**Background**
Supply units move ammunition, water and food over the last kilometres of forest track by hand or by manned pickup, both under observation. They need a driverless, battery-driven, wheeled load carrier that follows a taught route. We are a sheet-metal and welding shop with a few lathes and mills. We will build 100 a year.

**Goals**
- Carry 300 kg, including four crates 900 mm long: two 330 wide x 285 high, two 385 x 290. Load from either end, with the floor at most 650 mm up.
- Reach 10 km/h on the level and cover 15 km of track on a charge.
- Laden, climb 12 degrees without a time limit and a 10 m bank of 25 degrees. Hold there without power.
- Turn on the spot on forest soil, laden.
- Lasting drive power of 6 kW from a 51.2 V supply, to suit the unit's chargers.
- Be stopped by hand from either side and by radio. Be towable when dead, without opening anything.

**Constraints**
- Fit a covered trailer: 2,200 mm long, 1,450 wide and 2,200 high over everything. Empty mass at most 450 kg.
- At least 160 mm of ground clearance, laden.
- Drive electrics sealed to IP67 against mud and puddles.
- Carry the software partner's kit: a flat satellite terminal (594 x 383 x 24 mm, level, open to the sky), a laser scanner (84 mm across, 74 high) with a clear view all round, computer, radios and cameras. The computer set must come off as one tested unit.
- Build cost below 30,000 euros. No single tool above 5,000 euros. Welders' hours are our scarcest labour.

The designer's answer:

**What the track asks of a wheel**

I budget 350 kg for the empty carrier, but the pieces add up to about 400 kg, so I size everything that rolls for 700 kg laden, or 6,870 N. I take rolling drag on dirt as 0.078 of the weight. With a 635 mm tyre, the 25 degree bank needs 6,870 x (0.423 + 0.071) x 0.3175 / 4 = 269 Nm a wheel.

Turning on the spot drags the tyres sideways. At a friction of 0.4 that takes 0.4 x 1,717 N x 1,150/1,040 x 0.3175 = 241 Nm, plus 42.5 Nm of rolling drag: about 283 Nm. A steered axle would avoid this scrub, but it needs knuckles, rods and room to swing, and still doesn't turn on the spot. I choose skid steering, with rigid axles. At this speed the tyres are the suspension.

One motor a side with chains would halve the motor count, but each gear train would then carry two wheels' peak. I take four 1.5 kW motors, which make the 6 kW. Each gives 4.8 Nm, so 45:1 at 90% yields 194 Nm rated, and twice that for ten seconds gives about 390 Nm.

I split the gearing. A bought 10:1 helical-bevel reducer drives a 20-tooth pinion on a 90-tooth gear. The gears are loaded hardest at rest: if the downhill pair alone holds the carrier on the bank, each wheel has 6,870 x 0.423 x 0.3175 / 2 = 461 Nm. The reducer then sees 461 / 4.5 = 102 Nm, so a stock 110 Nm size does. With 22 teeth on 88 it would see 115 Nm. At the gear's 90 mm pitch radius the tooth force is 5.1 kN. Over 26 mm of face at module 2, with a form factor of 0.32, that is about 310 MPa at the pinion's root. The keyways leave just over 4 mm of steel under the teeth, which adds about a third. Hardened 16MnCr5 bears that too.

The gear hangs in a 256 mm drum under the hull at each axle, with the pinion up at 45 degrees. The motor lies along the hull wall and leaves the middle to the battery.

**Keeping the wheel's bending out of the gears**

The final gear runs on its own thin bearings and drives the axle by a spline, so it passes torque only. Two 30207 taper bearings, 80 mm apart, carry the wheel. The axle is bent hardest at its outer bearing seat. A sideways drag of 0.8 on firm ground gives 1,374 N x 317.5 mm = 436 Nm, and the wheel load on its 76 mm lever adds 130 Nm. On 35 mm that is 134 MPa, and twice that when two wheels carry everything, which quenched and tempered 42CrMo4 still bears. The 24 mm neck behind the spline sees 144 MPa of shear at 390 Nm, and 170 MPa at the 461 Nm of the hold. I induction harden spline and neck. Two 8 mm ribs lead each wheel's moment from the axle plate up to the deck.

There are 400 each of gear cases, covers and hub housings a year. A die for pressure casting breaks the tool limit, and milling from solid wastes most of the block. I sand cast them in A356, with draft on what stays as cast, and machine only seats, faces and holes. Axles are forged, because the 136 mm flange would turn most of a bar into chips.

**A tight hull that still cools**

A tube frame with separate sealed boxes would need many seals and many welds. I fold the belly, nose and tail from one 2 mm sheet and weld on 2.5 mm sides and a 3 mm deck. Laser and brake need no tools made for the job. The hull is 680 mm wide, which leaves 87 mm to each tyre for the hub.

The supply is a 51.2 V, 150 Ah lithium iron phosphate pack: 7.7 kWh in 62 kg. Lead-acid at 35 Wh/kg would weigh about 220 kg and take the carrier past its mass limit. The pack stands on two shelves, 17 mm above the pan, with a 5 mm skid plate underneath.

A sealed hull can't breathe cooling air, so controllers and brake resistors are bolted through the sides to finned sinks. Four fans in the bulkheads move the inside air over the motors. Three covers close the deck on foam, which spacers squeeze from 5 to 3.5 mm.

**Bed and doors**

The bed is a frame of 40 mm tube on eight 5 mm pads, so that the deck drains. The well between the fenders is 750 mm wide, 690 between its ribs, and takes two lower crates. The upper pair stands above the fenders, between walls 1,100 mm apart. If all 300 kg lay spread along one cross member and a bump doubled it, 5,886 N x 670 / 8 on 40 x 2 tube would give 134 MPa. Two 13 mm nut holes in its upper wall, 90 mm off the middle, raise that to about 216 MPa, and S235 yields at 235.

A drop gate would be one piece fewer at each end. But hinged at 568 mm and 350 mm high, it would hang over the isolator and charge socket on the tail, about 500 mm up. So each end has two leaves on upright hinges. They swing half a turn and stand out sideways. A saddle latch joins them, and spring bolts into the bed take the push of the load. The corner posts and the knees that carry them are S355, because a strap on the top eye pulls on them.

**The head above the load**

A single hoop would leave a 383 mm long terminal rocking on one tube. I use two hoops of 25 x 2 tube, 190 mm apart, with a lattice sheet between the legs, and hold them with eight M10 bolts. The scanner's mast lifts its window to 1,870 mm, above the rod antennas at about 1,840. The computer, switch, radio, navigation unit and stop receiver share an aluminium box on four rubber mounts. All outside leads plug into its eleven sockets.

The arch's leads leave the hull by glands, run in steel ducts under the fenders and climb inside the rear legs. A stop button stands behind each rear leg. Both buttons and the radio receiver are wired straight into a two-channel safety relay, with no computer between. Sprung brakes sit on the motors, and pull cables lead to four locking handles on the tail for towing.

**Building and opening it**

The hull is welded, coated and fitted out. Each drive is closed on the bench, lowered through an end hatch and hung on two dowels. The hub then slides in from outside, and its spigot centres the case. Panels, battery and covers follow, then bed, wheels, doors, arch, roof and box.

For service the floor panels unscrew. The covers lift out between the bed's tubes: the middle one is 764 mm long in a 772 mm gap, the end ones 422 in 429.

**Against the brief**

- Payload: not shown. The cross member's 9% reserve rests on a guessed bump, so it needs a 3 mm wall, and fatigue at the axle's 1.2 mm fillet must be worked out. The whole load path is to be tested.
- Crates and loading: met, with the floor at 588 mm of 650. The crates take 660 of 690 mm below and 770 of 1,100 above.
- Speed: to be tested laden. It is 10.5 km/h at 88 rpm on round tyres, with the motors just under their 4,000 rpm. If the rolling radius shrinks by over 16 mm, the tyres need more pressure to keep 10.
- Range: to be tested. Level track takes 536 N / 0.7, or 213 Wh/km, about 30 km from 90% of the pack with the head running. Hills and turns will cost a good part of that.
- Lasting climb: to be tested. The rated torque reaches just over 16 degrees, but the sealed hull must also shed the motors' heat.
- 25 degree bank: to be tested. If all four wheels share evenly the torque is there, 269 of 390 Nm, but for ten seconds, so the 10 m must go at 1 m/s or faster. Where the uphill wheels slip, the downhill pair would need up to 538 Nm a wheel and may stall, so the climb must be tried laden on soil with poor grip. Above 390 Nm it needs larger motors, and above 495 Nm larger reducers too, so the pairs' shares must first be worked out from the centre of mass.
- Holding: to be tested. Each wheel has 230 Nm to hold if all four share evenly, but the uphill wheels carry less weight and may slip. The downhill pair then has up to 461 Nm a wheel, and a carrier that runs back can crush someone. Brakes of 8 Nm would give only 8 x 45 = 360 Nm, so I take 11 Nm, which gives 495. Stronger ones could load the reducers past their 110 Nm. The reserve is 7%, so before release the hold must be tested laden on the bank, with the uphill wheels on slippery ground. The brakes must be ordered in the drawn length of 36 mm, as each motor ends 19 mm from a bulkhead.
- Turning on the spot: to be tested on real soil. The torque is enough up to a sideways friction of 0.57, for ten seconds at a time. Laden on dry paving it may stall and must then take a curve.
- Power and supply: 51.2 V is met. The motors are rated for 6 kW together; whether the hull's cooling lets it last is to be tested.
- Stopping and towing: met, with buttons 1,080 mm up on both sides, a radio stop, and release handles and tow lugs outside.
- Size: met. It is 1,934 mm long over tow lugs and tail guard, 1,311 wide over side camera and stop button, and 1,920 high. The trailer takes 2,200 x 1,450 x 2,200.
- Mass: met at about 400 kg of 450, though 50 over my budget.
- Clearance: to be tested laden. The drums stand 189 mm up on round tyres, so these may squash by 29 mm.
- IP67: to be tested. The long foam joints are what I doubt most.
- Partner's kit: not met in one point: the scanner and the antennas around the terminal hide narrow strips of its sky. Before release they must move out of the cone in which it seeks its satellites; how far is to be worked out with the partner, and a mast set further back may shake more. The scanner's level view is clear, and the computer set comes off as one box.
- Cost: not costed; it must be priced against the 30,000 euros before release. Laser-cut sheet, sawn tube, sand castings, stock reducers and bought wheels serve it.
- Tools: not shown. The casting patterns, the axle's forging die, the heat sink's extrusion die and the final gear's spline broach must each be quoted below 5,000 euros.

The model doesn't have two of these changes yet: it still shows cross members with 2 mm walls, and the scanner and antennas inside the terminal's cone.

Two more weak spots stay open. Changing the battery is a workshop job with the arch off, which the unit has yet to agree to. The many tube joints spend welders' hours, so these must be counted and joints cut before release.

design.py (build123d, millimetres) builds the pieces and their assembly, and ends with product, the parts list, where each made piece names the folder of its shop programs. Its other words: bodies: what moves as one, the first standing still; joins: how the copies of a body hold; joints: a tree, each at 0 in the pose drawn; stops: copies that meet at the end of a range; couples: gears, screws, belts and cables; rolls: how it runs on the floor; cables: drawn only; order: each copy with the way it comes from, and how far; show: about six seconds of the product at work; along: threaded on before the wire is fixed; carries: the load of its use; yearly: how many are made in a year; spec: the ratings, loads, sizes and flows of such a product; drives: what moves each axis; tools: tool points with their payload; unit: two parts of one bought reducer or screw. Part 1 of 6:

FILE: design.py
"""Unmanned load carrier: four driven wheels, skid steered, with a lattice bed and an autonomy arch.

x runs across, y from the front (-y) to the rear, z up from the ground.
"""

from functools import cache
from math import acos, asin, atan2, cos, degrees, hypot, pi, radians, sin, sqrt, tan

from build123d import *


# ---------------------------------------------------------------- sizes
# Wheels
TYRE_D, TYRE_W, LUG_H, LUGS = 635, 186, 20, 18
RIM_D, RIM_W, RIM_T = 304.8, 165, 2.5  # 12 x 6.5 inch rim
TRACK, WHEELBASE = 1040, 1150
AXLE_Z = TYRE_D / 2
STUDS, STUD_CIRCLE, STUD_D, WHEEL_PILOT_D, DISC_T = 4, 110, 10.5, 70, 4  # 4 x 110 wheel flange, M10 x 1.25

# Hull; heights are above the belly
HULL_W, HULL_L, HULL_H, BELLY_Z = 680, 1850, 280, 257
KNUCKLE_H, NOSE_ANGLE = 198, 52
PAN_T, SIDE_T, DECK_T, SHEET_T, THIN_T, LIGHT_T = 2, 2.5, 3, 2, 1.5, 1.2
EDGE_BREAK = 0.25  # cut edges that a hand meets are brushed off before they are coated
SIDE_X = HULL_W / 2 - SIDE_T
BELLY_Y = HULL_L / 2 - KNUCKLE_H / tan(radians(NOSE_ANGLE))
AXLE_H = AXLE_Z - BELLY_Z
DECK_W, DECK_Z = 744, BELLY_Z + HULL_H + DECK_T
SUMP_R, SUMP_X, SUMP_T, SUMP_NOTCH = 128, 258, 2.5, 212
AXLE_PLATE_D, AXLE_PLATE_T, AXLE_PLATE_BORE = 240, 9, 100.2
AXLE_RIB_Y, AXLE_RIB_T, AXLE_RIB_FOOT, AXLE_RIB_KNEE, AXLE_RIB_TIP = 54, 8, 79, 110, 12  # heights above the axle
TOW_X, TOW_DOWN, TOW_OUT, TOW_R, TOW_HOLE, TOW_T = 214, 42, 32, 30, 25, 10
GUSSET_L, GUSSET_T = 56, 3  # inside the hull behind each tow lug
BUMPER_W, BUMPER_BACK = 326, 30
BUMPER_FOLDS = (42, 75, 173, 205)  # down the slope: top edge, two folds, lower edge
BUMPER_SCREWS = [(x, 55) for x in (-140, -70, 0, 70, 140)] + [(x, 193) for x in (-140, 140)]
HATCH_W, MIDDLE_HATCH_L, END_HATCH_L, END_HATCH_Y, COVER_LAP = 600, 716, 374, 641, 24
GASKET_T, GASKET_FITTED = 2, 1.6
FOAM_T, FOAM_FITTED, SPACER_D, COVER_EDGE = 5, 3.5, 10, 9  # covers are screwed down on spacers that lie in their foam
# Closed-end clinch nuts keep the hull tight: hole, body diameter and height, full thread
BLIND_NUTS, BLIND_SHANK = {5: (6.35, 8.75, 9.8, 7), 6: (8.75, 11.1, 12.9, 7.8)}, 1.4
CLINCH_NUTS = {4: (5.4, 7.9, 2), 5: (6.4, 8.7, 2), 6: (8.7, 11, 4)}  # hole, body diameter and height
WINDOWS = [(0, 215, 300, 90), (-255, 196, 130, 144), (255, 196, 130, 144), (0, 85, 300, 90)]  # bulkhead: x, height, size
WINDOW_R, FAN_X, FAN_H, FAN_W, FAN_T, FAN_BORE, FAN_SCREWS = 15, 255, 69, 92, 25, 88, 82.5  # 92 mm fan frame
SHELF_X, SHELF_W, SHELF_L, CRUSH_H = 185, 70, 690, 17  # the shelves hold the battery this far above the pan
SKID_W, SKID_L, SKID_T, SKID_END_X, SKID_IN, SKID_SIDE_Y = 340, 780, 5, (-120, 0, 120), 10, 125
SINK_W, SINK_L, SINK_BASE, FIN_T, FIN_H, FIN_PITCH, FINS, FIN_GAP = 98, 570, 4, 2, 20, 10, 5, 14  # fins on each side of the bolts' gap
SINK_RING_BORE, SINK_RING_CORD, SINK_GROOVE_W, SINK_GROOVE_DEPTH = 10, 2, 3, 1.5  # an O-ring seals each bolt hole against the hull side
TIE_W, TIE_T, TIE_HOLE, TIE_TAB_L, TIE_BAR_L, TIE_BAR_Y, TRIM_T = 20, 3, 6, 50, 105, -60, 1.5
POST_D, POST_H, POST_X, POST_Y, PANEL_Y = 22, 25, 120, 110, 618
DRAIN_X, DRAIN_Y, DRAIN_D, DRAIN_H, DRAIN_PITCH = 130, 700, 26, 10, 1.5
LIMBER_R = 10  # notches in the bulkheads' feet let the battery's bay run off to the drains
LAMP_GLAND_Y, HULL_GLAND_H, GLAND_PITCH = 780, 227, 30
TAIL_H, ISOLATOR_X, CHARGE_X, RESET_X, VENTS_X, FITTING_SCREWS = 241, 60, -60, 150, (-135, -175), 68
TAIL_GUARD_W, TAIL_GUARD_OUT, TAIL_GUARD_LIP, TAIL_GUARD_H = 640, 55, 16, 209  # it stands out further than any control
RELEASE_X, RELEASE_L, RELEASE_PULL, STUD_HOLE = (305, 250), 60, 15, 12.5  # handles that release the front and the rear brakes
FITTING_W, FITTING_H, FITTING_HOLE, BEZEL_D = 82, 56, 48, 30

# Battery and electrics
BATTERY_W, BATTERY_L, BATTERY_H, LEDGE_L, LEDGE_H = 360, 700, 260, 60, 80
BATTERY_FEET, BATTERY_FOOT_T, BATTERY_FOOT_HOLE = (200, 265), 4, 11  # the wide holes take up the welded hull's tolerance
DRIVER_Y, DRIVER_H = 190, 113
PANEL_W, PANEL_L, PANEL_T = 280, 320, 12
BUSBAR_W, BUSBAR_T, BUSBAR_L, BUSBAR_PITCH, BUSBAR_WAYS, BUSBAR_AT = 25, 8, 186, 24, 6, (-80, -30)
BUSBAR_SCREW_Y, CABLE_LUG_T, CABLE_LUG_X, CABLE_LUG_H = 83, 2.5, 17, 24
BOARD_W, BOARD_L, BOARD_T, BOARD_SCREW_IN = 140, 90, 1.6, 5
BOARD_PLUGS_X, BOARD_PLUG_IN, BOARD_PLUG_H = (-45, -15, 15, 45), 6, 4.5
BOARD_CASE_W, BOARD_CASE_L, BOARD_CASE_H, BOARD_CASE_T, BOARD_BOSS_H, BOARD_CASE_Y = 166, 130, 36, 3, 9, -75
BOARD_CASE_EAR, BOARD_PILOT_D = 9, 2.3
PORT_H, PORT_DEPTH, BASE_T, EAR_L = 8, 4, 3, 16
# Bought units: width, length, height, screw, and their sockets (x, y, cable diameter)
UNITS = {
    "Motor controller": (100, 150, 45, 6,
                         dict(fan=(-20, 67, 4), encoder=(20, 56, 5), brake=(-20, 45, 5), motor=(0, 28, 12), plus=(-20, 10, 8), minus=(20, -4, 8),
                              can_in=(-20, -18, 5), can_out=(20, -30, 5), stop_in=(-20, -42, 5), stop_out=(20, -54, 5), link=(0, -66, 8))),
    "Brake resistor": (100, 150, 40, 6, dict(link=(0, 50, 8))),
    "Main fuse": (40, 80, 35, 5, dict(a=(0, -22, 13), b=(0, 22, 13))),
    "Contactor": (68, 70, 70, 5, dict(a=(-16, -4, 13), b=(16, -4, 13), coil=(0, 22, 5))),
    "Fuse block": (70, 110, 30, 5, dict(feed=(0, 40, 13), o0=(18, -40, 8), o1=(-18, -28, 8), o2=(18, -4, 8), o3=(-18, 8, 8))),
    "Safety relay": (45, 96, 75, 5, dict(supply=(11, 36, 5), drives1=(-11, 36, 5), drives0=(11, 12, 5), stop1=(-11, 12, 5),
                                         coil=(11, -12, 5), stop0=(-11, -12, 5), reset=(11, -36, 5), board=(-11, -36, 5))),
    "Converter 24 V": (64, 96, 40, 5, dict(feed=(-14, 38, 7), back=(14, 24, 7), loop=(16, 6, 7), relay=(-16, -12, 5), board=(0, -32, 5))),
    "Head converter": (64, 96, 32, 5, dict(feed=(0, 6, 7), out=(0, 32, 6))),
    "Computer": (150, 110, 38, 4, dict(power=(-62, 38, 6), side=(-40, 20, 4), front=(0, 38, 4), tilt=(35, 38, 4),
                                       can=(62, 38, 5), net=(-62, -10, 5), loop=(-62, -26, 5), nav=(0, -46, 4))),
    "Network switch": (84, 110, 28, 4, dict(terminal=(-28, 38, 5), scanner=(10, 38, 5), computer=(28, -10, 5), power=(28, -26, 5), radio=(0, -34, 5))),
    "Radio": (84, 110, 28, 4, dict(antenna=(-20, -4, 4), net=(0, -34, 5))),
    "Stop receiver": (56, 70, 26, 4, dict(antenna=(0, -22, 4), loop=(0, 20, 5))),
    "Navigation unit": (44, 70, 22, 4, dict(computer=(0, 0, 4), antenna=(0, -22, 4))),
}
POWER_LAYOUT = {"Main fuse": Pos(85, -62), "Contactor": Pos(65, 82), "Fuse block": Pos(5, -62)}
CONTROL_LAYOUT = {"Safety relay": Pos(-85, 80), "Converter 24 V": Pos(-15, 80), "Head converter": Pos(65, 80)}
TRAY_LAYOUT = {"Computer": Pos(0, 40), "Network switch": Pos(-150, 40), "Radio": Pos(150, 40),
               "Navigation unit": Pos(0, -95) * Rot(0, 0, 90), "Stop receiver": Pos(140, -85) * Rot(0, 0, 90)}

# Final drive; stations along the axle are measured from the vehicle's middle
MODULE, GEAR_TEETH, PINION_TEETH, BACKLASH, REDUCER_RATIO = 2, 90, 20, 0.1, 10
CENTRES, PINION_ANGLE = MODULE * (GEAR_TEETH + PINION_TEETH) / 2, 45
GEAR_W, GEAR_WEB, GEAR_RIM_D, GEAR_HUB_D, PINION_W, PINION_BORE, KEY_W, KEY_L = 26, 6, 158, 54, 28, 20, 6, 25
SPLINE_MODULE, SPLINE_TEETH, SPLINE_PLAY, SPLINE_BORE, SPLINE_L = 1.25, 22, 0.08, 26, 29
CASE_R, NOSE_R, CASE_WALL, CASE_FLOOR, CASE_DEPTH, COVER_T = 116, 66, 15, 12, 32, 12
CAST_DRAFT, CAST_R, CAST_STOCK = 1.5, 3, 2.5  # the sand castings: degrees, fillets, and stock on what is machined
CASE_X = SIDE_X - CASE_FLOOR - CASE_DEPTH
WALL_R = CASE_R - CASE_WALL / 2
RING_ANGLES, CASE_SCREW_ANGLES, NOSE_SCREW_ANGLE, DOWEL_ANGLE = range(30, 360, 30), (75, 115, 160), 45, 100
RELIEF_D, RELIEF_DEPTH, CLEAR_D = 32, 6, 60
PILOT_DEPTH, PILOT_BOSS_D, PILOT_BOSS_DOWN = 8, 76, 3.5  # a ring groove round the bearing's boss takes the hub's spigot
HANGER_ANGLE, HANGER_OUT, HANGER_HOLE, HANGER_HOLE_DEPTH = 135, 7, 6.5, 5.5  # the drive hangs on two dowels while it is bolted
GREASE_R, GREASE_WAY, COVER_PORTS = 100, 5, [(30, 80), (30, -80)]
CASE_POCKET, COVER_POCKET = (75, 38, 45, 6), (70, 56, 95, 7)  # radius, width, angle of the ends, depth
PILOT_RING_BORE, PILOT_RING_CORD, PILOT_RING_Z, PILOT_GROOVE_W = 57, 2, 2.5, 2.7
THIN_BORE, THIN_D, THIN_W = 50, 65, 7  # 61810 ball bearing
JOURNAL_D, THIN_SEAT_D, THIN_FLOAT = THIN_BORE + 0.015, THIN_D + 0.015, 0.3  # m5 and H7; the ring in the cover floats
REDUCER_CIRCLE, REDUCER_FLANGE_T, REDUCER_PILOT_D, REDUCER_AXIS, REDUCER_REACH = 110, 10, 60, 66, 68
MOTOR_W, MOTOR_L, MOTOR_CIRCLE, MOTOR_PILOT_D, MOTOR_SHAFT_D, BRAKE_L, ENCODER_L = 110, 150, 130, 95, 19, 36, 20
MOTOR_PLUGS = dict(motor=(65, 0, 135), brake=(38, 0, MOTOR_L + BRAKE_L + PORT_H), encoder=(8, -12, MOTOR_L + BRAKE_L + ENCODER_L + PORT_H))
LEVER_R, LEVER_TILT = 74, 28  # the brake's hand release leans outboard, between the motor's plug and its screw

# Hub
AXLE_D, CUP_D, TAPER_T, CONE_W, CUP_W, BEARING_SPAN = 35, 72, 18.25, 17, 15, 80  # 30207 tapered roller bearing
CUP_SEAT_D, CONE_SEAT_D = CUP_D - 0.06, AXLE_D + 0.03  # cups and outer cone are pressed, the inner cone slides
CONE_R, CONE_SEAT_R = 1.5, 1.2  # the 30207's corner radius clears the ground fillet at the axle's shoulder
INNER_CONE_X = 346
OUTER_CONE_X = INNER_CONE_X + BEARING_SPAN + TAPER_T
SEAL_BORE, SEAL_W, LOCKNUT_W = 45, 10, 11  # cassette seal 45 x 72 x 10, M35 x 1.5 locknut
HUB_START, HUB_FLANGE_X, HUB_END = 330.5, HULL_W / 2 + AXLE_PLATE_T, 457
SPIGOT_D, SPIGOT_PLAY, BARREL_D, HUB_SHOULDER_D, HUB_FLANGE_D, HUB_FLANGE_T, HUB_CIRCLE, HUB_BOLTS = 100, 0.06, 86, 64, 182, 15, 160, 6
HUB_CAST_D, HUB_DRAFT, HUB_ROOT_R, HUB_PAD_D, HUB_RECESS, HUB_LAND_L = 90, 1.2, 10, 142, 3, 30  # barrel and recess stay as cast
ORING_X, ORING_BORE, ORING_CORD, ORING_GROOVE_W = 345, 96, 2.5, 3.2
AXLE_START, NECK_D, THREAD_X, WHEEL_X, WHEEL_FLANGE_D, WHEEL_FLANGE_T, WHEEL_PILOT_L = 288, 24, 334, 482, 136, 10, 6
NECK_R = 2.5
SHIELD_X, SHIELD_D, SHIELD_T, SHIELD_LIP, SHIELD_HUB_D, SHIELD_TIGHT = 459, 94, 2, 7, 54, 0.09

# Bed
RUNNER, RUNNER_WALL, TUBE, TUBE_WALL, HINGE_WALL, TUBE_R = 40, 2, 30, 1.5, 2.5, 3  # walls
RUNNER_X, BED_L, CROSS_Y, BED_BOLTS_Y = 355, 1790, 406, (-720, -280, 280, 720)
BED_PAD_L, BED_PAD_T, WEEP_D, WEEPS_Y = 50, 5, 8, (-830, -500, 0, 500, 830)  # the bed stands off the deck, and both drain
BED_Z = DECK_Z + BED_PAD_T
FLOOR_Z, FLOOR_T, FLOOR_W, FLOOR_GAP = BED_Z + RUNNER, 3, 686, 2
FLOOR_SCREWS_X, FLOOR_SCREW_IN, RIVET_NUT_D, RIVET_NUT_L, KEY_HOLE = (-270, -90, 90, 270), 10, 7, 13, 20
BED_W, SILL_Z, WALL_Z, FENDER_KNEE_Z, FENDER_LAP, FENDER_R = 1160, 705, 1005, 650, 40, 6
WALL_X, WALL_L, BAY_H = BED_W / 2 - TUBE / 2, 1785, WALL_Z - SILL_Z - 2 * TUBE
ARCH_POST_L, ARCH_POST_WALL = 60, 2  # a heavy post of 60 x 30 tube stands beside each leg of the arch
BAND_FOOT, BAND_RUN, BAND_PITCH, WALL_BORDER = 135, 60, 175, 14  # the lattice's bands, measured along the wall
RIB_T, RIB_X, RIBS, RIB_PITCH = 3, 345, 4, 351
EYE_L, EYE_H, EYE_R, EYE_HOLE, LUG_T, LASHING_Y = 100, 60, 20, 20, 5, (-620, 70, 620)
GUARD_X, GUARD_W, GUARD_H, GUARD_L, GUARD_FOOT, GUARD_SLANT = 519, 114, 72, 165, 115, 14
LAMP_W, LAMP_H, LAMP_L, LAMP_SCREW_X, LAMP_IN = 104, 58, 48, 30, 8
SIDE_BRACKET_Y, SIDE_BRACKET_Z, SIDE_BRACKET_W, SIDE_BRACKET_T, SIDE_BRACKET_FOOT = -860, 742, 36, 4, 56
SIDE_CAMERA_REACH, SIDE_CAMERA_TILT, SIDE_CAMERA_D, SIDE_CAMERA_L, SIDE_CAMERA_STUD = 76, 18, 36, 72, 20
LAMP_CABLE_Y, LAMP_TIE_X = WALL_L / 2 - GUARD_L - 10, 470
DUCT_W, DUCT_X, DUCT_END_X, DUCT_FOOT_Z, DUCT_Z = 56, 402, 620, 465, 647  # the harness's way from the hull to the arch
CONDUIT, CONDUIT_WALL, CONDUIT_L, CONDUIT_X = 15, 1, 660, 560  # for the side camera's lead

# Doors, as the outer edge of one leaf from the middle outward; the rear pair is like the front pair
DOOR_Y, DOOR_GAP, DOOR_W, GATE_W = BED_L / 2 + TUBE / 2, 2, 577, 370
DOOR_BOTTOM_Z, DOOR_TOP_Z, WING_KNEE_X, PANEL_BACK = 568, 918, 388, 6
SLASH_BORDER = 19
KNUCKLE_D, KNUCKLE_L, HINGE_PLAY, PIN_D, PIN_HOLE, HINGE_Z, HINGE_LUG_L = 20, 88, 3.2, 8, 8.3, (715, 905), 42
HINGE_X = DOOR_W + KNUCKLE_D / 2
FRICTION_D, FRICTION_T = 18, 4  # squeezed into each hinge's play, it keeps an open door where it is left
CLIP_D, CLIP_T, CLIP_GROOVE_W, PIN_END, PIN_FLOAT = 6, 0.7, 0.75, 2.5, 0.5  # DIN 6799 clip
LATCH_X, LATCH_L, LATCH_PLAY, LATCH_CUT, LATCH_EAR_R = 80, 172, 1, 20, 11
PLUNGER_D, PLUNGER_L, PLUNGER_THROW = 6, 28, 10  # a spring plunger pins the saddle's free end to the other leaf
HINGE_GRIP, LATCH_GRIP = KNUCKLE_L + 2 * LUG_T + HINGE_PLAY, TUBE + 2 * (LATCH_PLAY + SHEET_T)
# A spring bolt behind each meeting stile drops into the bed and takes the push of the load
BOLT_D, BOLT_HOLE, BOLT_L, BOLT_THROW, BOLT_CASE, BOLT_CASE_Z, BOLT_HANDLE_Z = 12, 14, 120, 22, (24, 22, 90), 592, 36
BOLT_X, BOLT_Y = DOOR_GAP + TUBE / 2, (BED_L - BOLT_CASE[1]) / 2

# Arch
HOOP, HOOP_WALL, HOOP_Y = 25, 2, (-177.5, 12.5)
FOOT_T, FOOT_H, FOOT_BOLTS_Y, SLEEVE_D, SLEEVE_L, SLEEVE_HOLE = 10, 30, (-122.5, -42.5), 20, 33, 20.25
ARCH_X, ARCH_FOOT_Z, ARCH_Z = BED_W / 2 + FOOT_T + HOOP / 2, 695, 1738
ARCH_TOP_X, SHOULDER_ANGLE = 425, 50
ARCH_L, ARCH_Y = HOOP_Y[1] - HOOP_Y[0] + HOOP, sum(HOOP_Y) / 2
ARCH_PANEL_Z, ARCH_PANEL_H = 1030, 460
ANTENNA_DOWN, ANTENNA_L, ANTENNA_D, ANTENNA_KINK, BOSS_D, BOSS_H = 14, 132, 12, 10, 20, 14
COAX_X, COAX_HOLE, HARNESS_X, GROMMET_HOLE, ROOF_KEY_HOLE = 360, 13, 80, 16, 12
MAST_L, MAST_PLATE_T, SCANNER_D, SCANNER_H, SCANNER_CIRCLE = 130, 3, 84, 74, 64
STOP_Z, STOP_W, STOP_H, STOP_ENTRY_X, STOP_SCREWS = 1080, 68, 53, 18.5, [(-4, 24), (-4, -24)]  # stop buttons behind the rear legs
PUCK_X, PUCK_BACK, PUCK_Z, PUCK_BRACKET_W = 135, 37, 1765, 40  # the positioning antenna, behind the roof

# Head
ROOF_W, ROOF_FRONT_Y, ROOF_SKIRT, ROOF_BOLT_X = 680, -405, 34, 318
ROOF_BACK_Y = HOOP_Y[1] + HOOP / 2
OUTRIGGER_L = 205  # under the roof, ahead of the front hoop
TERMINAL_W, TERMINAL_L, TERMINAL_H, TERMINAL_Y, TERMINAL_SCREWS = 594, 383, 24, -208, (240, 120)
BOX_Y, BOX_L, BOX_W, BOX_TOP_W, BOX_H = -210, 350, 510, 594, 99
RIM_W_OUT, RIM_LAP, BOX_RIM_T = 650, 16, 6
ISOLATOR_D, ISOLATOR_H, ISOLATORS = 25, 35, (312, 130)
BOX_Z = ARCH_Z - ISOLATOR_H - SHEET_T - FOAM_FITTED - BOX_RIM_T - BOX_H
BOX_SOCKETS = dict(terminal=-178, scanner=-140, power=-95, side=-50, front=0, tilt=45, can=95, position=PUCK_X, stop=178)
BOX_SOCKET_H, COAX_SOCKET_H, BOX_VENT_X, BOX_VENT_H = 82, 80, 100, 40
TRAY_W, TRAY_L, TRAY_T, TRAY_SCREWS, STANDOFF_D, STANDOFF_L, HEAT_PAD_W = 430, 270, 3, (204, 120), 7.1, 10, 100
RAIL_W, RAIL_H, RAIL_L = 40, 20, 320
CAMERA_X, CAMERA_Y, CAMERA_DROP, CAMERA_SLOT_R, CAMERA_RANGE, BRACKET_T, BRACKET_W = 48, -62, 47, 16, (-15, 60), 3, 52
FRONT_CAMERA_W, FRONT_CAMERA_H, FRONT_CAMERA_L, FRONT_LENS_D, FRONT_LENS_L = 40, 36, 44, 32, 24
FRONT_CAMERA_OUT, FRONT_CAMERA_UP, FRONT_CAMERA_SCREWS = 32, 62, (12, 30)  # from the foot of its bracket; the screws from its back
FRONT_BRACKET_H, FRONT_BRACKET_ANGLE, FRONT_BRACKET_L, FRONT_BRACKET_SEAM, FRONT_BRACKET_DRAIN = 54, 30, 80, 38, 6
FRONT_LEAD_DROP = 19  # the camera's lead passes through the roof's skirt

# Cargo
CRATE_W, CRATE_L, CRATE_H, LOWER_CRATE_W, LOWER_CRATE_H, BATTEN = 385, 900, 290, 330, 285, 4
CRATES_Y = (-280, -230)

# ---------------------------------------------------------------- shared shapes
UP = (Align.CENTER, Align.CENTER, Align.MIN)
DOWN = (Align.CENTER, Align.CENTER, Align.MAX)
SIDES, ENDS = (1, -1), (-1, 1)
CORNERS = [(sx, sy) for sy in ENDS for sx in SIDES]
CLEARANCE = {3: 3.4, 4: 4.5, 5: 5.5, 6: 6.6, 8: 9, 10: 11, 12: 13.5, 16: 16.5, 22: 22.5}
PITCH = {3: 0.5, 4: 0.7, 5: 0.8, 6: 1, 8: 1.25, 10: 1.5, 12: 1.75}
TAP_DRILL = {3: 2.5, 4: 3.3, 5: 4.2, 6: 5, 8: 6.8, 10: 8.5, 12: 10.2}


def frame(origin, z, x=None):
    return Location(Plane(origin, x_dir=x, z_dir=z))


def polar(r, angle):
    return r * cos(radians(angle)), r * sin(radians(angle))


def ring_of(d, count, start=0):
    return [polar(d / 2, start + 360 * k / count) for k in range(count)]


def four(x, y):
    return [(sx * x, sy * y) for sx, sy in CORNERS]


def outline(corners, plane=Plane.XY):
    """A sketch through corners (x, y) or (x, y, radius)."""
    with BuildSketch(plane) as sketch:
        Polygon(*[c[:2] for c in corners], align=None)
        for c in corners:
            if len(c) > 2 and c[2]:
                fillet(sketch.vertices().sort_by_distance((*c[:2], 0))[0], c[2])
    return sketch.sketch


def section(corners):
    """Half a turned section, as (radius, z) corners."""
    return outline(corners, Plane.XZ)


def beside(points, distance):
    """The open line that runs at this distance to the left of points."""
    ways = [(Vector(b) - Vector(a)).normalized() for a, b in zip(points, points[1:])]
    lefts = [Vector(-w.Y, w.X) for w in ways]
    mitres = [lefts[0], *((a + b) / (1 + a.dot(b)) for a, b in zip(lefts, lefts[1:])), lefts[-1]]
    return [tuple(Vector(p) + m * distance)[:2] for p, m in zip(points, mitres)]


def turn_at(a, b, c):
    """Degrees by which the line a, b, c turns left at b."""
    u, v = Vector(b) - Vector(a), Vector(c) - Vector(b)
    return degrees(atan2(u.cross(v).Z, u.dot(v)))


def folded(points, t, plane, radius=0):
    """The section of a folded sheet that lies to the left of points; the inside radius is one thickness, unless it is given."""
    lefts, inside = [turn_at(*points[k:k + 3]) > 0 for k in range(len(points) - 2)], radius or t
    near = [(*p, r) for p, r in zip(points, [0, *(inside + t if left else inside for left in lefts), 0])]
    far = [(*p, r) for p, r in zip(beside(points, t), [0, *(inside if left else inside + t for left in lefts), 0])]
    return outline(near + far[::-1], plane)


def slashes(window, bands):
    """Lattice openings: what lies in the window between the 45 degree lines y - x = low and high."""
    openings = []
    for low, high in bands:
        corners = list(window)
        for sign, limit in ((1, low), (-1, high)):
            depth = [sign * (y - x - limit) for x, y in corners]
            kept = []
            for k, (p, d) in enumerate(zip(corners, depth)):
                q, e = corners[k - 1], depth[k - 1]
                if d * e < 0:
                    kept.append(tuple(u + (v - u) * e / (e - d) for u, v in zip(q, p)))
                if d >= 0:
                    kept.append(p)
            corners = kept
        openings.append(outline([(*p, 3) for p in corners]))
    return openings


def pear(large, small):
    """The gear case's outline: round the axle and round the pinion."""
    angle = degrees(acos((large - small) / CENTRES))
    (ax, ay), (bx, by) = polar(large, angle), polar(small, angle)
    with BuildSketch() as sketch:
        with BuildLine():
            ThreePointArc((ax, ay), (-large, 0), (ax, -ay))
            Line((ax, -ay), (CENTRES + bx, -by))
            ThreePointArc((CENTRES + bx, -by), (CENTRES + small, 0), (CENTRES + bx, by))
            Line((CENTRES + bx, by), (ax, ay))
        make_face()
    return sketch.sketch


def half_tooth(module, count, thinner, r):
    """Half the angle that a 20 degree involute tooth fills at radius r."""
    involute = lambda a: tan(a) - a
    base = module * count / 2 * cos(radians(20))
    return degrees((pi * module / 2 - thinner) / (module * count) + involute(radians(20)) - involute(acos(min(base / r, 1))))


def teeth(module, count, thinner):
    pitch_r = module * count / 2
    root, tip = pitch_r - 1.25 * module, pitch_r + module
    foot = max(root, pitch_r * cos(radians(20)))
    at = lambda r, side, step=0: polar(r, 360 * step / count + side * half_tooth(module, count, thinner, r))
    with BuildLine() as tooth:
        for side in SIDES:
            ThreePointArc(at(foot, side), at(pitch_r, side), at(tip, side))
            if foot > root:
                Line(at(root, side), at(foot, side))
        ThreePointArc(at(tip, -1), at(tip, 0), at(tip, 1))
        ThreePointArc(at(root, 1), at(root, 0, 0.5), at(root, -1, 1))
    with BuildSketch() as sketch:
        add(Face(Wire([edge.rotate(Axis.Z, 360 * k / count) for k in range(count) for edge in tooth.edges()])))
    return sketch.sketch


def spline_bore():
    """Corners of the broached spline in the final gear."""
    pitch_r = SPLINE_MODULE * SPLINE_TEETH / 2
    radii = (SPLINE_BORE / 2, pitch_r - 0.3, pitch_r + 0.5, pitch_r + SPLINE_MODULE + 0.2)
    flanks = [(r, -1) for r in radii] + [(r, 1) for r in radii[::-1]]
    return [polar(r, 360 * k / SPLINE_TEETH + side * half_tooth(SPLINE_MODULE, SPLINE_TEETH, -SPLINE_PLAY, r))
            for k in range(SPLINE_TEETH) for r, side in flanks]


def edge_holes(w, l, across, along):
    """Evenly spaced places round a rectangle."""
    return [(w * (i / (across - 1) - 0.5), l * (j / (along - 1) - 0.5)) for i in range(across)
            for j in range(along) if i in (0, across - 1) or j in (0, along - 1)]


def plate(w, l, t, corner=0, holes=(), window=None):
    """A flat rectangle on z = 0 with holes [(diameter, places)] and a window (w, l, radius)."""
    with BuildPart() as part:
        with BuildSketch():
            RectangleRounded(w, l, corner) if corner else Rectangle(w, l)
            if window:
                RectangleRounded(*window, mode=Mode.SUBTRACT)
            for d, places in holes:
                with Locations(*places):
                    Circle(d / 2, mode=Mode.SUBTRACT)
        extrude(amount=t)
    return part.part


def cut_edges(sheet, t):
    """The square edges along both skins of a sheet, without those of its round holes."""
    sides = {}
    for face in sheet.faces():
        for edge in face.edges():
            sides.setdefault(edge, []).append(face.normal_at(edge @ 0.5))
    return [edge for edge, normals in sides.items() if normals[0].dot(normals[-1]) < 0.5 and not edge.is_closed and abs(edge.length - t) > 0.001]


def brushed(sheet, t):
    with BuildPart() as part:
        add(sheet)
        chamfer(cut_edges(part, t), EDGE_BREAK)
    return part.part


def turned(corners):
    with BuildPart() as part:
        revolve(section(corners), Axis.Z)
    return part.part


def ring(bore, d, w):
    return turned([(bore / 2, 0), (d / 2, 0), (d / 2, w), (bore / 2, w)])


def square_tube(size, wall, length, start=0, end=0, holes=()):
    """Square tube along z with mitred ends; holes are (diameter, place, depth)."""
    with BuildPart() as part:
        with BuildSketch(Plane.XY.offset(-size)):
            RectangleRounded(size, size, TUBE_R)
            RectangleRounded(size - 2 * wall, size - 2 * wall, TUBE_R - wall, mode=Mode.SUBTRACT)
        extrude(amount=length + 2 * size)
        split(bisect_by=Plane((0, 0, 0), z_dir=(-tan(radians(start)), 0, 1)), keep=Keep.TOP)
        split(bisect_by=Plane((0, 0, length), z_dir=(-tan(radians(end)), 0, 1)), keep=Keep.BOTTOM)
        for d, place, depth in holes:
            with Locations(place):
                Hole(d / 2, depth)
    return part.part


def member(a, b, start, end):
    """A frame's tube from a to b. An end is a mitre angle, or the point where the next tube leads."""
    way = (Vector(b) - Vector(a)).normalized()
    start = turn_at(start, a, b) / 2 if isinstance(start, tuple) else start
    end = -turn_at(a, b, end) / 2 if isinstance(end, tuple) else end
    return dict(cut=((Vector(b) - Vector(a)).length, start, end), at=frame((*a, 0), way, (-way.Y, way.X, 0)))


def socket(d):
    """A keyed plug socket for a cable of diameter d, standing on z = 0."""
    with BuildPart() as part:
        Cylinder(d / 2 + 3.5, PORT_H, align=UP)
        with Locations((0, 0, PORT_H)):
            Cylinder(d / 2 + 1, PORT_DEPTH, align=DOWN, mode=Mode.SUBTRACT)
            Box(d + 4.5, 2, PORT_DEPTH, align=DOWN, mode=Mode.SUBTRACT)
    return part.part


# ---------------------------------------------------------------- hull
SLOPE = frame((0, -HULL_L / 2, KNUCKLE_H), (0, -sin(radians(NOSE_ANGLE)), -cos(radians(NOSE_ANGLE))), (1, 0, 0))
TAIL = frame((0, HULL_L / 2, TAIL_H), (0, 1, 0), (1, 0, 0))
HULL_LINE = [(-HULL_L / 2, HULL_H), (-HULL_L / 2, KNUCKLE_H), (-BELLY_Y, 0), (BELLY_Y, 0), (HULL_L / 2, KNUCKLE_H), (HULL_L / 2, HULL_H)]
FITTING_HOLES = [(x + s * FITTING_SCREWS / 2, 0) for x in (ISOLATOR_X, CHARGE_X) for s in SIDES]
HEAD_GLAND_Y, STOP_GLAND_Y = (HOOP_Y[1] + s * GLAND_PITCH / 2 for s in ENDS)
HULL_GLANDS_Y = (-LAMP_GLAND_Y, HEAD_GLAND_Y, STOP_GLAND_Y, LAMP_GLAND_Y)
RELEASE_HOLES, VENT_HOLES = [(sx * RELEASE_X[sy > 0], 0) for sx, sy in CORNERS], [(x, 0) for x in VENTS_X]
SKID_HOLES = [(x, sy * (SKID_L / 2 - SKID_IN)) for sy in ENDS for x in SKID_END_X] + four(SKID_W / 2 - SKID_IN, SKID_SIDE_Y)
FAN_HOLES = four(FAN_SCREWS / 2, FAN_SCREWS / 2)
HANGERS = [polar(WALL_R, s * HANGER_ANGLE) for s in SIDES]
RING_HOLES = [polar(WALL_R, a) for a in RING_ANGLES]
HUB_HOLES = ring_of(HUB_CIRCLE, HUB_BOLTS)
END_COVER_HOLES = edge_holes(HATCH_W + COVER_LAP, END_HATCH_L + COVER_LAP, 4, 4)
MIDDLE_COVER_HOLES = edge_holes(HATCH_W + COVER_LAP, MIDDLE_HATCH_L + COVER_LAP, 4, 5)
DECK_HOLES = MIDDLE_COVER_HOLES + [(x, y + sy * END_HATCH_Y) for sy in ENDS for x, y in END_COVER_HOLES]


def unit_holes(name):
    return [(0, s * (UNITS[name][1] + EAR_L) / 2) for s in ENDS]


def layout_holes(layout):
    return [tuple((at * Pos(*p)).position)[:2] for name, at in layout.items() for p in unit_holes(name)]


SINK_HOLES_Y = [middle + y for middle in (-DRIVER_Y, 0, DRIVER_Y) for _, y in unit_holes("Motor controller")]
SHELF_NUTS = [(BATTERY_FEET[0] - SHELF_X, sy * BATTERY_FEET[1]) for sy in ENDS]


@cache
def make_hull_pan():
    with BuildPart() as part:
        extrude(folded(HULL_LINE, PAN_T, Plane.YZ), amount=SIDE_X, both=True)
        with Locations(*four(SIDE_X, WHEELBASE / 2)):
            Box(2 * (SIDE_X - SUMP_X - SUMP_T), SUMP_NOTCH, 4 * PAN_T, mode=Mode.SUBTRACT)
        with Locations(*[(DRAIN_X, sy * DRAIN_Y) for sy in ENDS]):
            Hole(7, 2 * PAN_T)
        with Locations(*[SLOPE * Pos(x, -down) for x, down in BUMPER_SCREWS], *[Pos(*p) for p in SKID_HOLES]):
            Hole(BLIND_NUTS[5][0] / 2, 2 * PAN_T)
        for d, places in ((FITTING_HOLE, [(ISOLATOR_X, 0), (CHARGE_X, 0)]), (BLIND_NUTS[5][0], FITTING_HOLES),
                          (CLEARANCE[22], [(RESET_X, 0)]), (CLEARANCE[16], VENT_HOLES), (STUD_HOLE, RELEASE_HOLES)):
            with Locations(*[TAIL * Pos(*p) for p in places]):
                Hole(d / 2, 2 * PAN_T)
    return part.part


@cache
def make_hull_side():
    with BuildPart() as part:
        with BuildSketch():
            add(outline([(*p, 2 * PAN_T * (0 < k < 5)) for k, p in enumerate(HULL_LINE)]))
            axles = [Pos(sy * WHEELBASE / 2, AXLE_H) * Rot(0, 0, 90 - sy * PINION_ANGLE) for sy in ENDS]
            with Locations(*axles):
                Circle(SUMP_R)
                Circle(SPIGOT_D / 2 + 1, mode=Mode.SUBTRACT)
                with Locations(*RING_HOLES, *HANGERS):
                    Circle(CLEARANCE[8] / 2, mode=Mode.SUBTRACT)
                with Locations((GREASE_R, 0)):
                    Circle(CLEARANCE[6] / 2, mode=Mode.SUBTRACT)
            with Locations(*[(y, DRIVER_H) for y in SINK_HOLES_Y]):
                Circle(CLEARANCE[6] / 2, mode=Mode.SUBTRACT)
            with Locations(*[(y, HULL_GLAND_H) for y in HULL_GLANDS_Y]):
                Circle(CLEARANCE[16] / 2, mode=Mode.SUBTRACT)
        extrude(amount=SIDE_T)
        chamfer(cut_edges(part, SIDE_T), EDGE_BREAK)
    return part.part


@cache
def make_hull_deck():
    with BuildPart() as part:
        with BuildSketch():
            RectangleRounded(DECK_W, HULL_L, 10)
            RectangleRounded(HATCH_W, MIDDLE_HATCH_L, 10, mode=Mode.SUBTRACT)
            with Locations(*[(0, sy * END_HATCH_Y) for sy in ENDS]):
                RectangleRounded(HATCH_W, END_HATCH_L, 10, mode=Mode.SUBTRACT)
            with Locations(*DECK_HOLES):
                Circle(BLIND_NUTS[6][0] / 2, mode=Mode.SUBTRACT)
            with Locations(*[(sx * RUNNER_X, y) for sx in SIDES for y in BED_BOLTS_Y]):
                Circle(CLEARANCE[12] / 2, mode=Mode.SUBTRACT)
        extrude(amount=DECK_T)
        chamfer(cut_edges(part, DECK_T), EDGE_BREAK)
    return part.part


@cache
def make_bulkhead():
    with BuildPart() as part:
        with BuildSketch():
            Rectangle(2 * SIDE_X, HULL_H - PAN_T, align=(Align.CENTER, Align.MIN))
            for x, height, w, h in WINDOWS:
                with Locations((x, height - PAN_T)):
                    RectangleRounded(w, h, WINDOW_R, mode=Mode.SUBTRACT)
            with Locations(*[(s * FAN_X, FAN_H - PAN_T) for s in SIDES]):
                Circle(FAN_BORE / 2, mode=Mode.SUBTRACT)
                with Locations(*FAN_HOLES):
                    Circle(CLEARANCE[4] / 2, mode=Mode.SUBTRACT)
            with Locations(*[(s * DRAIN_X, 0) for s in SIDES]):
                Circle(LIMBER_R, mode=Mode.SUBTRACT)
        extrude(amount=SHEET_T)
    return part.part


@cache
def make_battery_shelf():
    """Welded to the pan by both legs, it is also the belly's keel."""
    w = SHELF_W / 2
    with BuildPart() as part:
        extrude(folded([(w, -CRUSH_H), (w, 0), (-w, 0), (-w, -CRUSH_H)], SHEET_T, Plane.XZ), amount=SHELF_L / 2, both=True)
        with Locations(*SHELF_NUTS):
            Hole(CLINCH_NUTS[6][0] / 2, 2 * SHEET_T)
    return part.part


@cache
def make_skid_plate():
    """Spreads a stump's load under the battery from shelf to shelf"""
    return brushed(plate(SKID_W, SKID_L, SKID_T, 30, [(CLEARANCE[5], SKID_HOLES)]), SKID_T)


@cache
def make_tail_guard():
    with BuildPart() as part:
        extrude(folded([(TAIL_GUARD_OUT, -TAIL_GUARD_LIP), (TAIL_GUARD_OUT, 0), (0, 0)], SIDE_T, Plane.YZ), amount=TAIL_GUARD_W / 2, both=True)
        chamfer(cut_edges(part, SIDE_T), EDGE_BREAK)
    return part.part


def sink_section():
    """Corners of the heat sink's profile: its back lies on y = 0."""
    top, starts = SINK_BASE + FIN_H, [FIN_GAP / 2 + k * FIN_PITCH for k in range(FINS)]
    half = [c for x in starts for c in ((x, SINK_BASE), (x, top), (x + FIN_T, top), (x + FIN_T, SINK_BASE))][:-1] + [(SINK_W / 2, 0)]
    return half[::-1] + [(-x, y) for x, y in half]


@cache
def make_heat_sink():
    """Bolted through the hull side to two controllers and a brake resistor, on bare steel with heat paste"""
    with BuildPart() as part:
        extrude(outline(sink_section()), amount=SINK_L / 2, both=True)
        with Locations(*[frame((0, SINK_BASE, y), (0, 1, 0)) for y in SINK_HOLES_Y]):
            Hole(CLEARANCE[6] / 2, SINK_BASE)
        with BuildSketch(*[frame((0, 0, y), (0, 1, 0)) for y in SINK_HOLES_Y]):
            Circle(SINK_RING_BORE / 2 + SINK_GROOVE_W)
            Circle(SINK_RING_BORE / 2, mode=Mode.SUBTRACT)
        extrude(amount=SINK_GROOVE_DEPTH, mode=Mode.SUBTRACT)
    return part.part


@cache
def make_sump_shell():
    half = degrees(acos(AXLE_H / (SUMP_R - SUMP_T)))
    with BuildPart() as part:
        with BuildSketch():
            with BuildLine():
                inner = CenterArc((0, 0), SUMP_R - SUMP_T, -90 - half, 2 * half)
                outer = CenterArc((0, 0), SUMP_R, -90 - half, 2 * half)
                Line(inner @ 0, outer @ 0)
                Line(inner @ 1, outer @ 1)
            make_face()
        extrude(amount=SIDE_X - SUMP_X - SUMP_T)
    return part.part


@cache
def make_sump_plate():
    with BuildPart() as part:
        with BuildSketch():
            Circle(SUMP_R)
            split(bisect_by=Plane.XZ.offset(AXLE_H), keep=Keep.TOP)
        extrude(amount=SUMP_T)
    return part.part


@cache
def make_axle_plate():
    with BuildPart() as part:
        bore = AXLE_PLATE_BORE / 2
        revolve(section([(bore, 1), (bore + 1, 0), (AXLE_PLATE_D / 2, 0), (AXLE_PLATE_D / 2, AXLE_PLATE_T),
                         (bore + 1, AXLE_PLATE_T), (bore, AXLE_PLATE_T - 1)]), Axis.Z)
        with Locations(*RING_HOLES):
            Hole(CLEARANCE[8] / 2)
        with Locations(*HUB_HOLES):
            Hole(8 / 2)
        with Locations((GREASE_R, 0)):
            Hole(6 / 2)
        with Locations(*HANGERS):
            Hole(HANGER_HOLE / 2, HANGER_HOLE_DEPTH)
    return part.part


@cache
def make_axle_rib():
    """Carries the wheel's moment from the axle plate up to the deck"""
    top, depth = HULL_H - AXLE_H, (DECK_W - HULL_W) / 2
    with BuildPart() as part:
        extrude(outline([(AXLE_PLATE_T, AXLE_RIB_FOOT), (depth - 12, AXLE_RIB_FOOT, 3), (depth, AXLE_RIB_KNEE, 30), (AXLE_RIB_TIP, top), (0, top),
                         (0, AXLE_RIB_KNEE), (AXLE_PLATE_T, AXLE_RIB_KNEE)]), amount=AXLE_RIB_T / 2, both=True)
    return part.part


@cache
def make_tow_gusset():
    nose, knuckle = beside(HULL_LINE, PAN_T)[:2]
    foot = knuckle[1] - GUSSET_L * tan(radians(NOSE_ANGLE))
    with BuildPart() as part:
        extrude(outline([(0, 0), (0, knuckle[1] - nose[1], 5), (GUSSET_L, foot - nose[1]), (GUSSET_L, 0)]), amount=GUSSET_T / 2, both=True)
    return part.part


def tie_strip(length, count):
    """Cable ties go through its holes"""
    return plate(length, TIE_W, TIE_T, 0, [(TIE_HOLE, [((length - TIE_W) * (k / (count - 1) - 0.5), 0) for k in range(count)])])


@cache
def make_tie_bar():
    return tie_strip(TIE_BAR_L, 5)


@cache
def make_tie_tab():
    return tie_strip(TIE_TAB_L, 2)


@cache
def make_tow_lug():
    with BuildPart() as part:
        with BuildSketch():
            with BuildLine():
                arc = ThreePointArc((TOW_R, TOW_OUT), (0, TOW_OUT + TOW_R), (-TOW_R, TOW_OUT))
                Polyline(arc @ 1, (-TOW_R, 0), (TOW_R, 0), arc @ 0)
            make_face()
            with Locations((0, TOW_OUT)):
                Circle(TOW_HOLE / 2, mode=Mode.SUBTRACT)
        extrude(amount=TOW_T / 2, both=True)
    return part.part


@cache
def make_bumper():
    top, upper, lower, bottom = [polar(down, -NOSE_ANGLE) for down in BUMPER_FOLDS]
    line = [bottom, lower, (BUMPER_BACK, lower[1]), (BUMPER_BACK, upper[1] - upper[0] + BUMPER_BACK), upper, top]
    with BuildPart() as part:
        extrude(folded(line, SHEET_T, Plane.YZ), amount=BUMPER_W / 2, both=True)
        chamfer(cut_edges(part, SHEET_T), EDGE_BREAK)
        with Locations(*[Location(SLOPE.position).inverse() * SLOPE * Pos(x, -down) for x, down in BUMPER_SCREWS]):
            Hole(CLEARANCE[5] / 2, 2 * SHEET_T)
    return part.part


def tapped_boss(d, h, thread):
    """A weld boss, tapped through."""
    return turned([(thread / 2, 0), (d / 2, 0), (d / 2, h - 1), (d / 2 - 1, h), (thread / 2, h)])


@cache
def make_panel_post():
    return tapped_boss(POST_D, POST_H, 6)


@cache
def make_drain_boss():
    return tapped_boss(DRAIN_D, DRAIN_H, 12)


@cache
def make_fitting_gasket():
    return plate(FITTING_W, FITTING_H, GASKET_T, 10, [(FITTING_HOLE, [(0, 0)]), (CLEARANCE[5], [(s * FITTING_SCREWS / 2, 0) for s in SIDES])])


@cache
def make_button_gasket():
    return ring(CLEARANCE[22], BEZEL_D, GASKET_T)


def hatch_cover(length, holes):
    """Its turned-up edges keep it flat on the foam between the screws."""
    w, l, relief = HATCH_W / 2 + COVER_LAP, length / 2 + COVER_LAP, 3 * SHEET_T
    with BuildPart() as part:
        for plane, across, along in ((Plane.XZ, w, l), (Plane.YZ, l, w)):
            extrude(folded([(-across, COVER_EDGE), (-across, 0), (across, 0), (across, COVER_EDGE)], SHEET_T, plane), amount=along - relief, both=True)
        chamfer(cut_edges(part, SHEET_T), EDGE_BREAK)
        with Locations(*holes):
            Hole(CLEARANCE[6] / 2, 2 * SHEET_T)
    return part.part


def hatch_gasket(length, holes):
    return plate(HATCH_W + 2 * (COVER_LAP - SHEET_T), length + 2 * (COVER_LAP - SHEET_T), FOAM_T, 6, [(SPACER_D + 0.5, holes)], (HATCH_W, length, 10))


@cache
def make_end_cover():
    return hatch_cover(END_HATCH_L, END_COVER_HOLES)


@cache
def make_middle_cover():
    return hatch_cover(MIDDLE_HATCH_L, MIDDLE_COVER_HOLES)


@cache
def make_end_gasket():
    return hatch_gasket(END_HATCH_L, END_COVER_HOLES)


@cache
def make_middle_gasket():
    return hatch_gasket(MIDDLE_HATCH_L, MIDDLE_COVER_HOLES)


# ---------------------------------------------------------------- final drive and hub
NOSE_SCREWS = [polar(NOSE_R - CASE_WALL / 2, s * NOSE_SCREW_ANGLE) for s in SIDES]
CASE_SCREWS = [polar(WALL_R, s * a) for a in CASE_SCREW_ANGLES for s in SIDES] + [(CENTRES + x, y) for x, y in NOSE_SCREWS]
CASE_DOWELS = [polar(WALL_R, s * DOWEL_ANGLE) for s in SIDES]
REDUCER_HOLES = [(CENTRES + x, y) for x, y in ring_of(REDUCER_CIRCLE, 4)]
CASE_H = CASE_DEPTH + CASE_FLOOR
RING_THREAD, CASE_THREAD, DRILL_PAST, DOWEL_D, DOWEL_L, DOWEL_TIGHT, DOWEL_PLAY, DOWEL_DEPTH, LEAD_IN = 15, 17, 4, 6, 20, 0.02, 0.04, 12, 0.5
COUNTERBORE_D, COUNTERBORE_DEPTH, COVER_RECESS = 11, 6.5, 9
GEAR_BOSS_D, GEAR_RECESS_R, GEAR_DRAFT = 62, 4, 1 / 8  # the recesses stay as cast
LIGHTENING_D, LIGHTENING_HOLES = 30, 6
LIGHTENING_CIRCLE = (GEAR_RIM_D + GEAR_BOSS_D) / 2


def seat(d, depth):
    """What a bore with a lead-in takes out under z = 0."""
    return turned([(0, 0), (d / 2 + LEAD_IN, 0), (d / 2, -LEAD_IN), (d / 2, -depth), (0, -depth)])


def blind_thread(d, depth):
    """What a blind tapped hole takes out under z = 0."""
    core = TAP_DRILL[d] / 2
    return turned([(0, 0), (d / 2, 0), (d / 2, -depth), (core, -depth), (core, -depth - DRILL_PAST), (0, -depth - DRILL_PAST)])


def bow(r, width, angle):
    """A curved pocket round the axle, away from the pinion."""
    with BuildSketch() as sketch:
        with BuildLine(mode=Mode.PRIVATE):
            arc = CenterArc((0, 0), r, angle, 360 - 2 * angle)
        SlotArc(arc, width)
    return sketch.sketch


def drafted(shape, start, end, corner=0):
    """What narrows from the height start to the height end, so that it leaves the sand. shape(more) gives its outline, more than at end all round."""
    with BuildPart() as part:
        extrude(Pos(0, 0, start) * shape(abs(end - start) * tan(radians(CAST_DRAFT))), amount=end - start, taper=CAST_DRAFT)
        if corner:
            fillet(part.edges().group_by(Axis.Z)[-(end > start)], corner)
    return part.part


def pear_of(wall):
    return lambda more: pear(CASE_R - wall + more, NOSE_R - wall + more)


def bow_of(pocket):
    return lambda more: bow(pocket[0], pocket[1] + 2 * more, pocket[2])


def case_casting(stock=0):
    """Walls, gear room and floor pocket as cast, with stock on both faces."""
    with BuildPart() as part:
        add(drafted(pear_of(stock * tan(radians(CAST_DRAFT))), CASE_H + stock, -stock))
        add(drafted(pear_of(CASE_WALL), -stock, CASE_DEPTH, CAST_R), mode=Mode.SUBTRACT)
        add(drafted(bow_of(CASE_POCKET), CASE_DEPTH - 1, CASE_DEPTH + CASE_POCKET[3], CAST_R), mode=Mode.SUBTRACT)
    return part.part


def cover_casting(stock=0):
    """Rim and outer pocket as cast, with stock on both faces."""
    with BuildPart() as part:
        add(drafted(pear_of(stock * tan(radians(CAST_DRAFT))), COVER_T + stock, -stock))
        add(drafted(bow_of(COVER_POCKET), -stock, COVER_POCKET[3], CAST_R), mode=Mode.SUBTRACT)
    return part.part

@cache
def make_gear_case():
    """Open at z = 0; its floor lies on the hull side in liquid gasket, and its pilot takes the hub's spigot.

    The gear room is filled with 0.3 l of NLGI 0 EP grease, through the nipple in the axle plate.
    """
    with BuildPart() as part:
        add(case_casting())
        Hole(CLEAR_D / 2)
        with Locations((GREASE_R, 0)):
            Hole(GREASE_WAY / 2)
        with Locations(Plane.YX.offset(-CASE_DEPTH)):
            add(seat(THIN_SEAT_D, THIN_W), mode=Mode.SUBTRACT)
        with Locations((CENTRES, 0, CASE_DEPTH)):
            Hole(RELIEF_D / 2, RELIEF_DEPTH)
        with Locations((0, 0, CASE_H)):
            add(seat(SPIGOT_D, PILOT_BOSS_DOWN), mode=Mode.SUBTRACT)
            add(ring(PILOT_BOSS_D, SPIGOT_D, -PILOT_DEPTH), mode=Mode.SUBTRACT)
            with Locations(*RING_HOLES):
                add(blind_thread(8, RING_THREAD), mode=Mode.SUBTRACT)
            with Locations(*HANGERS):
                Hole((DOWEL_D - DOWEL_TIGHT) / 2, DOWEL_L - HANGER_OUT + 1)
        with Locations(*[Pos(*p) * Rot(180, 0, 0) for p in CASE_SCREWS]):
            add(blind_thread(6, CASE_THREAD), mode=Mode.SUBTRACT)
        with Locations(*CASE_DOWELS):
            Hole((DOWEL_D - DOWEL_TIGHT) / 2, DOWEL_DEPTH + 1)
    return part.part


@cache
def make_gear_cover():
    """Its joint face, at z = COVER_T, takes liquid gasket. The upper port has the breather, the lower the level plug."""
    with BuildPart() as part:
        add(cover_casting())
        with Locations((0, 0, COVER_T)):
            add(seat(THIN_SEAT_D, THIN_W + THIN_FLOAT), mode=Mode.SUBTRACT)
            Hole(CLEAR_D / 2, COVER_RECESS)
        with Locations(Pos(CENTRES, 0) * Rot(180, 0, 0)):
            add(seat(REDUCER_PILOT_D, COVER_T), mode=Mode.SUBTRACT)
        with Locations(*REDUCER_HOLES, *COVER_PORTS):
            Hole(8 / 2)
        with Locations(*CASE_SCREWS):
            Hole(CLEARANCE[6] / 2)
            Hole(COUNTERBORE_D / 2, COUNTERBORE_DEPTH)
        with Locations(*CASE_DOWELS):
            Hole((DOWEL_D + DOWEL_PLAY) / 2)
    return part.part


GEAR_FACE, GEAR_L = (CASE_DEPTH - GEAR_W) / 2 + THIN_W, CASE_DEPTH + 2 * THIN_W


def gear_recess(boss_z, rim_z):
    """Corners from the boss over the web to the rim."""
    web_z = (GEAR_L - GEAR_WEB) / 2
    boss, rim = (lambda z: GEAR_BOSS_D / 2 + (z - GEAR_FACE) * GEAR_DRAFT), (lambda z: GEAR_RIM_D / 2 - (z - GEAR_FACE) * GEAR_DRAFT)
    return [(boss(boss_z), boss_z), (boss(web_z), web_z, GEAR_RECESS_R), (rim(web_z), web_z, GEAR_RECESS_R), (rim(rim_z), rim_z)]


@cache
def make_final_gear():
    journal, hub = JOURNAL_D / 2, GEAR_HUB_D / 2
    half = [(SPLINE_BORE / 2 - 1, 0), (journal - LEAD_IN, 0), (journal, LEAD_IN), (journal, THIN_W), (hub, THIN_W)]
    with BuildPart() as part:
        with BuildSketch(Plane.XY.offset(GEAR_FACE)):
            add(teeth(MODULE, GEAR_TEETH, BACKLASH))
        extrude(amount=GEAR_W)
        revolve(section(half + [(r, GEAR_L - z) for r, z in half[::-1]]), Axis.Z)
        recess = revolve(section(gear_recess(GEAR_FACE, GEAR_FACE)), Axis.Z, mode=Mode.SUBTRACT)
        mirror(recess, Plane.XY.offset(GEAR_L / 2), mode=Mode.SUBTRACT)
        with Locations(*ring_of(LIGHTENING_CIRCLE, LIGHTENING_HOLES)):
            Hole(LIGHTENING_D / 2)
        extrude(outline(spline_bore()), amount=GEAR_L, mode=Mode.SUBTRACT)
    return part.part


KEYWAY_TO, KEY_TO = PINION_BORE / 2 + 2.8, PINION_BORE / 2 + 2.5  # two DIN 6885 keys, 6 x 6


@cache
def make_pinion():
    with BuildPart() as part:
        extrude(teeth(MODULE, PINION_TEETH, BACKLASH), amount=PINION_W)
        with Locations(Rot(180, 0, 0)):
            add(seat(PINION_BORE, PINION_W), mode=Mode.SUBTRACT)
        Box(2 * KEYWAY_TO, KEY_W, PINION_W, align=UP, mode=Mode.SUBTRACT)
    return part.part


# Turned outlines as (diameter, station)
HUB_FACE_X, HUB_LAND_X = HUB_FLANGE_X + HUB_FLANGE_T, HUB_END - HUB_LAND_L
HUB_SPIGOT = [(SPIGOT_D - SPIGOT_PLAY - 2, HUB_START), (SPIGOT_D - SPIGOT_PLAY, HUB_START + 1), (SPIGOT_D - SPIGOT_PLAY, HUB_FLANGE_X)]
HUB_FLANGE = [(HUB_FLANGE_D, HUB_FLANGE_X), (HUB_FLANGE_D, HUB_FACE_X), (HUB_PAD_D, HUB_FACE_X)]
HUB_ROOT_D, HUB_STEP_D = (HUB_CAST_D + 2 * (HUB_END - x) * tan(radians(HUB_DRAFT)) for x in (HUB_FACE_X - HUB_RECESS, HUB_LAND_X))
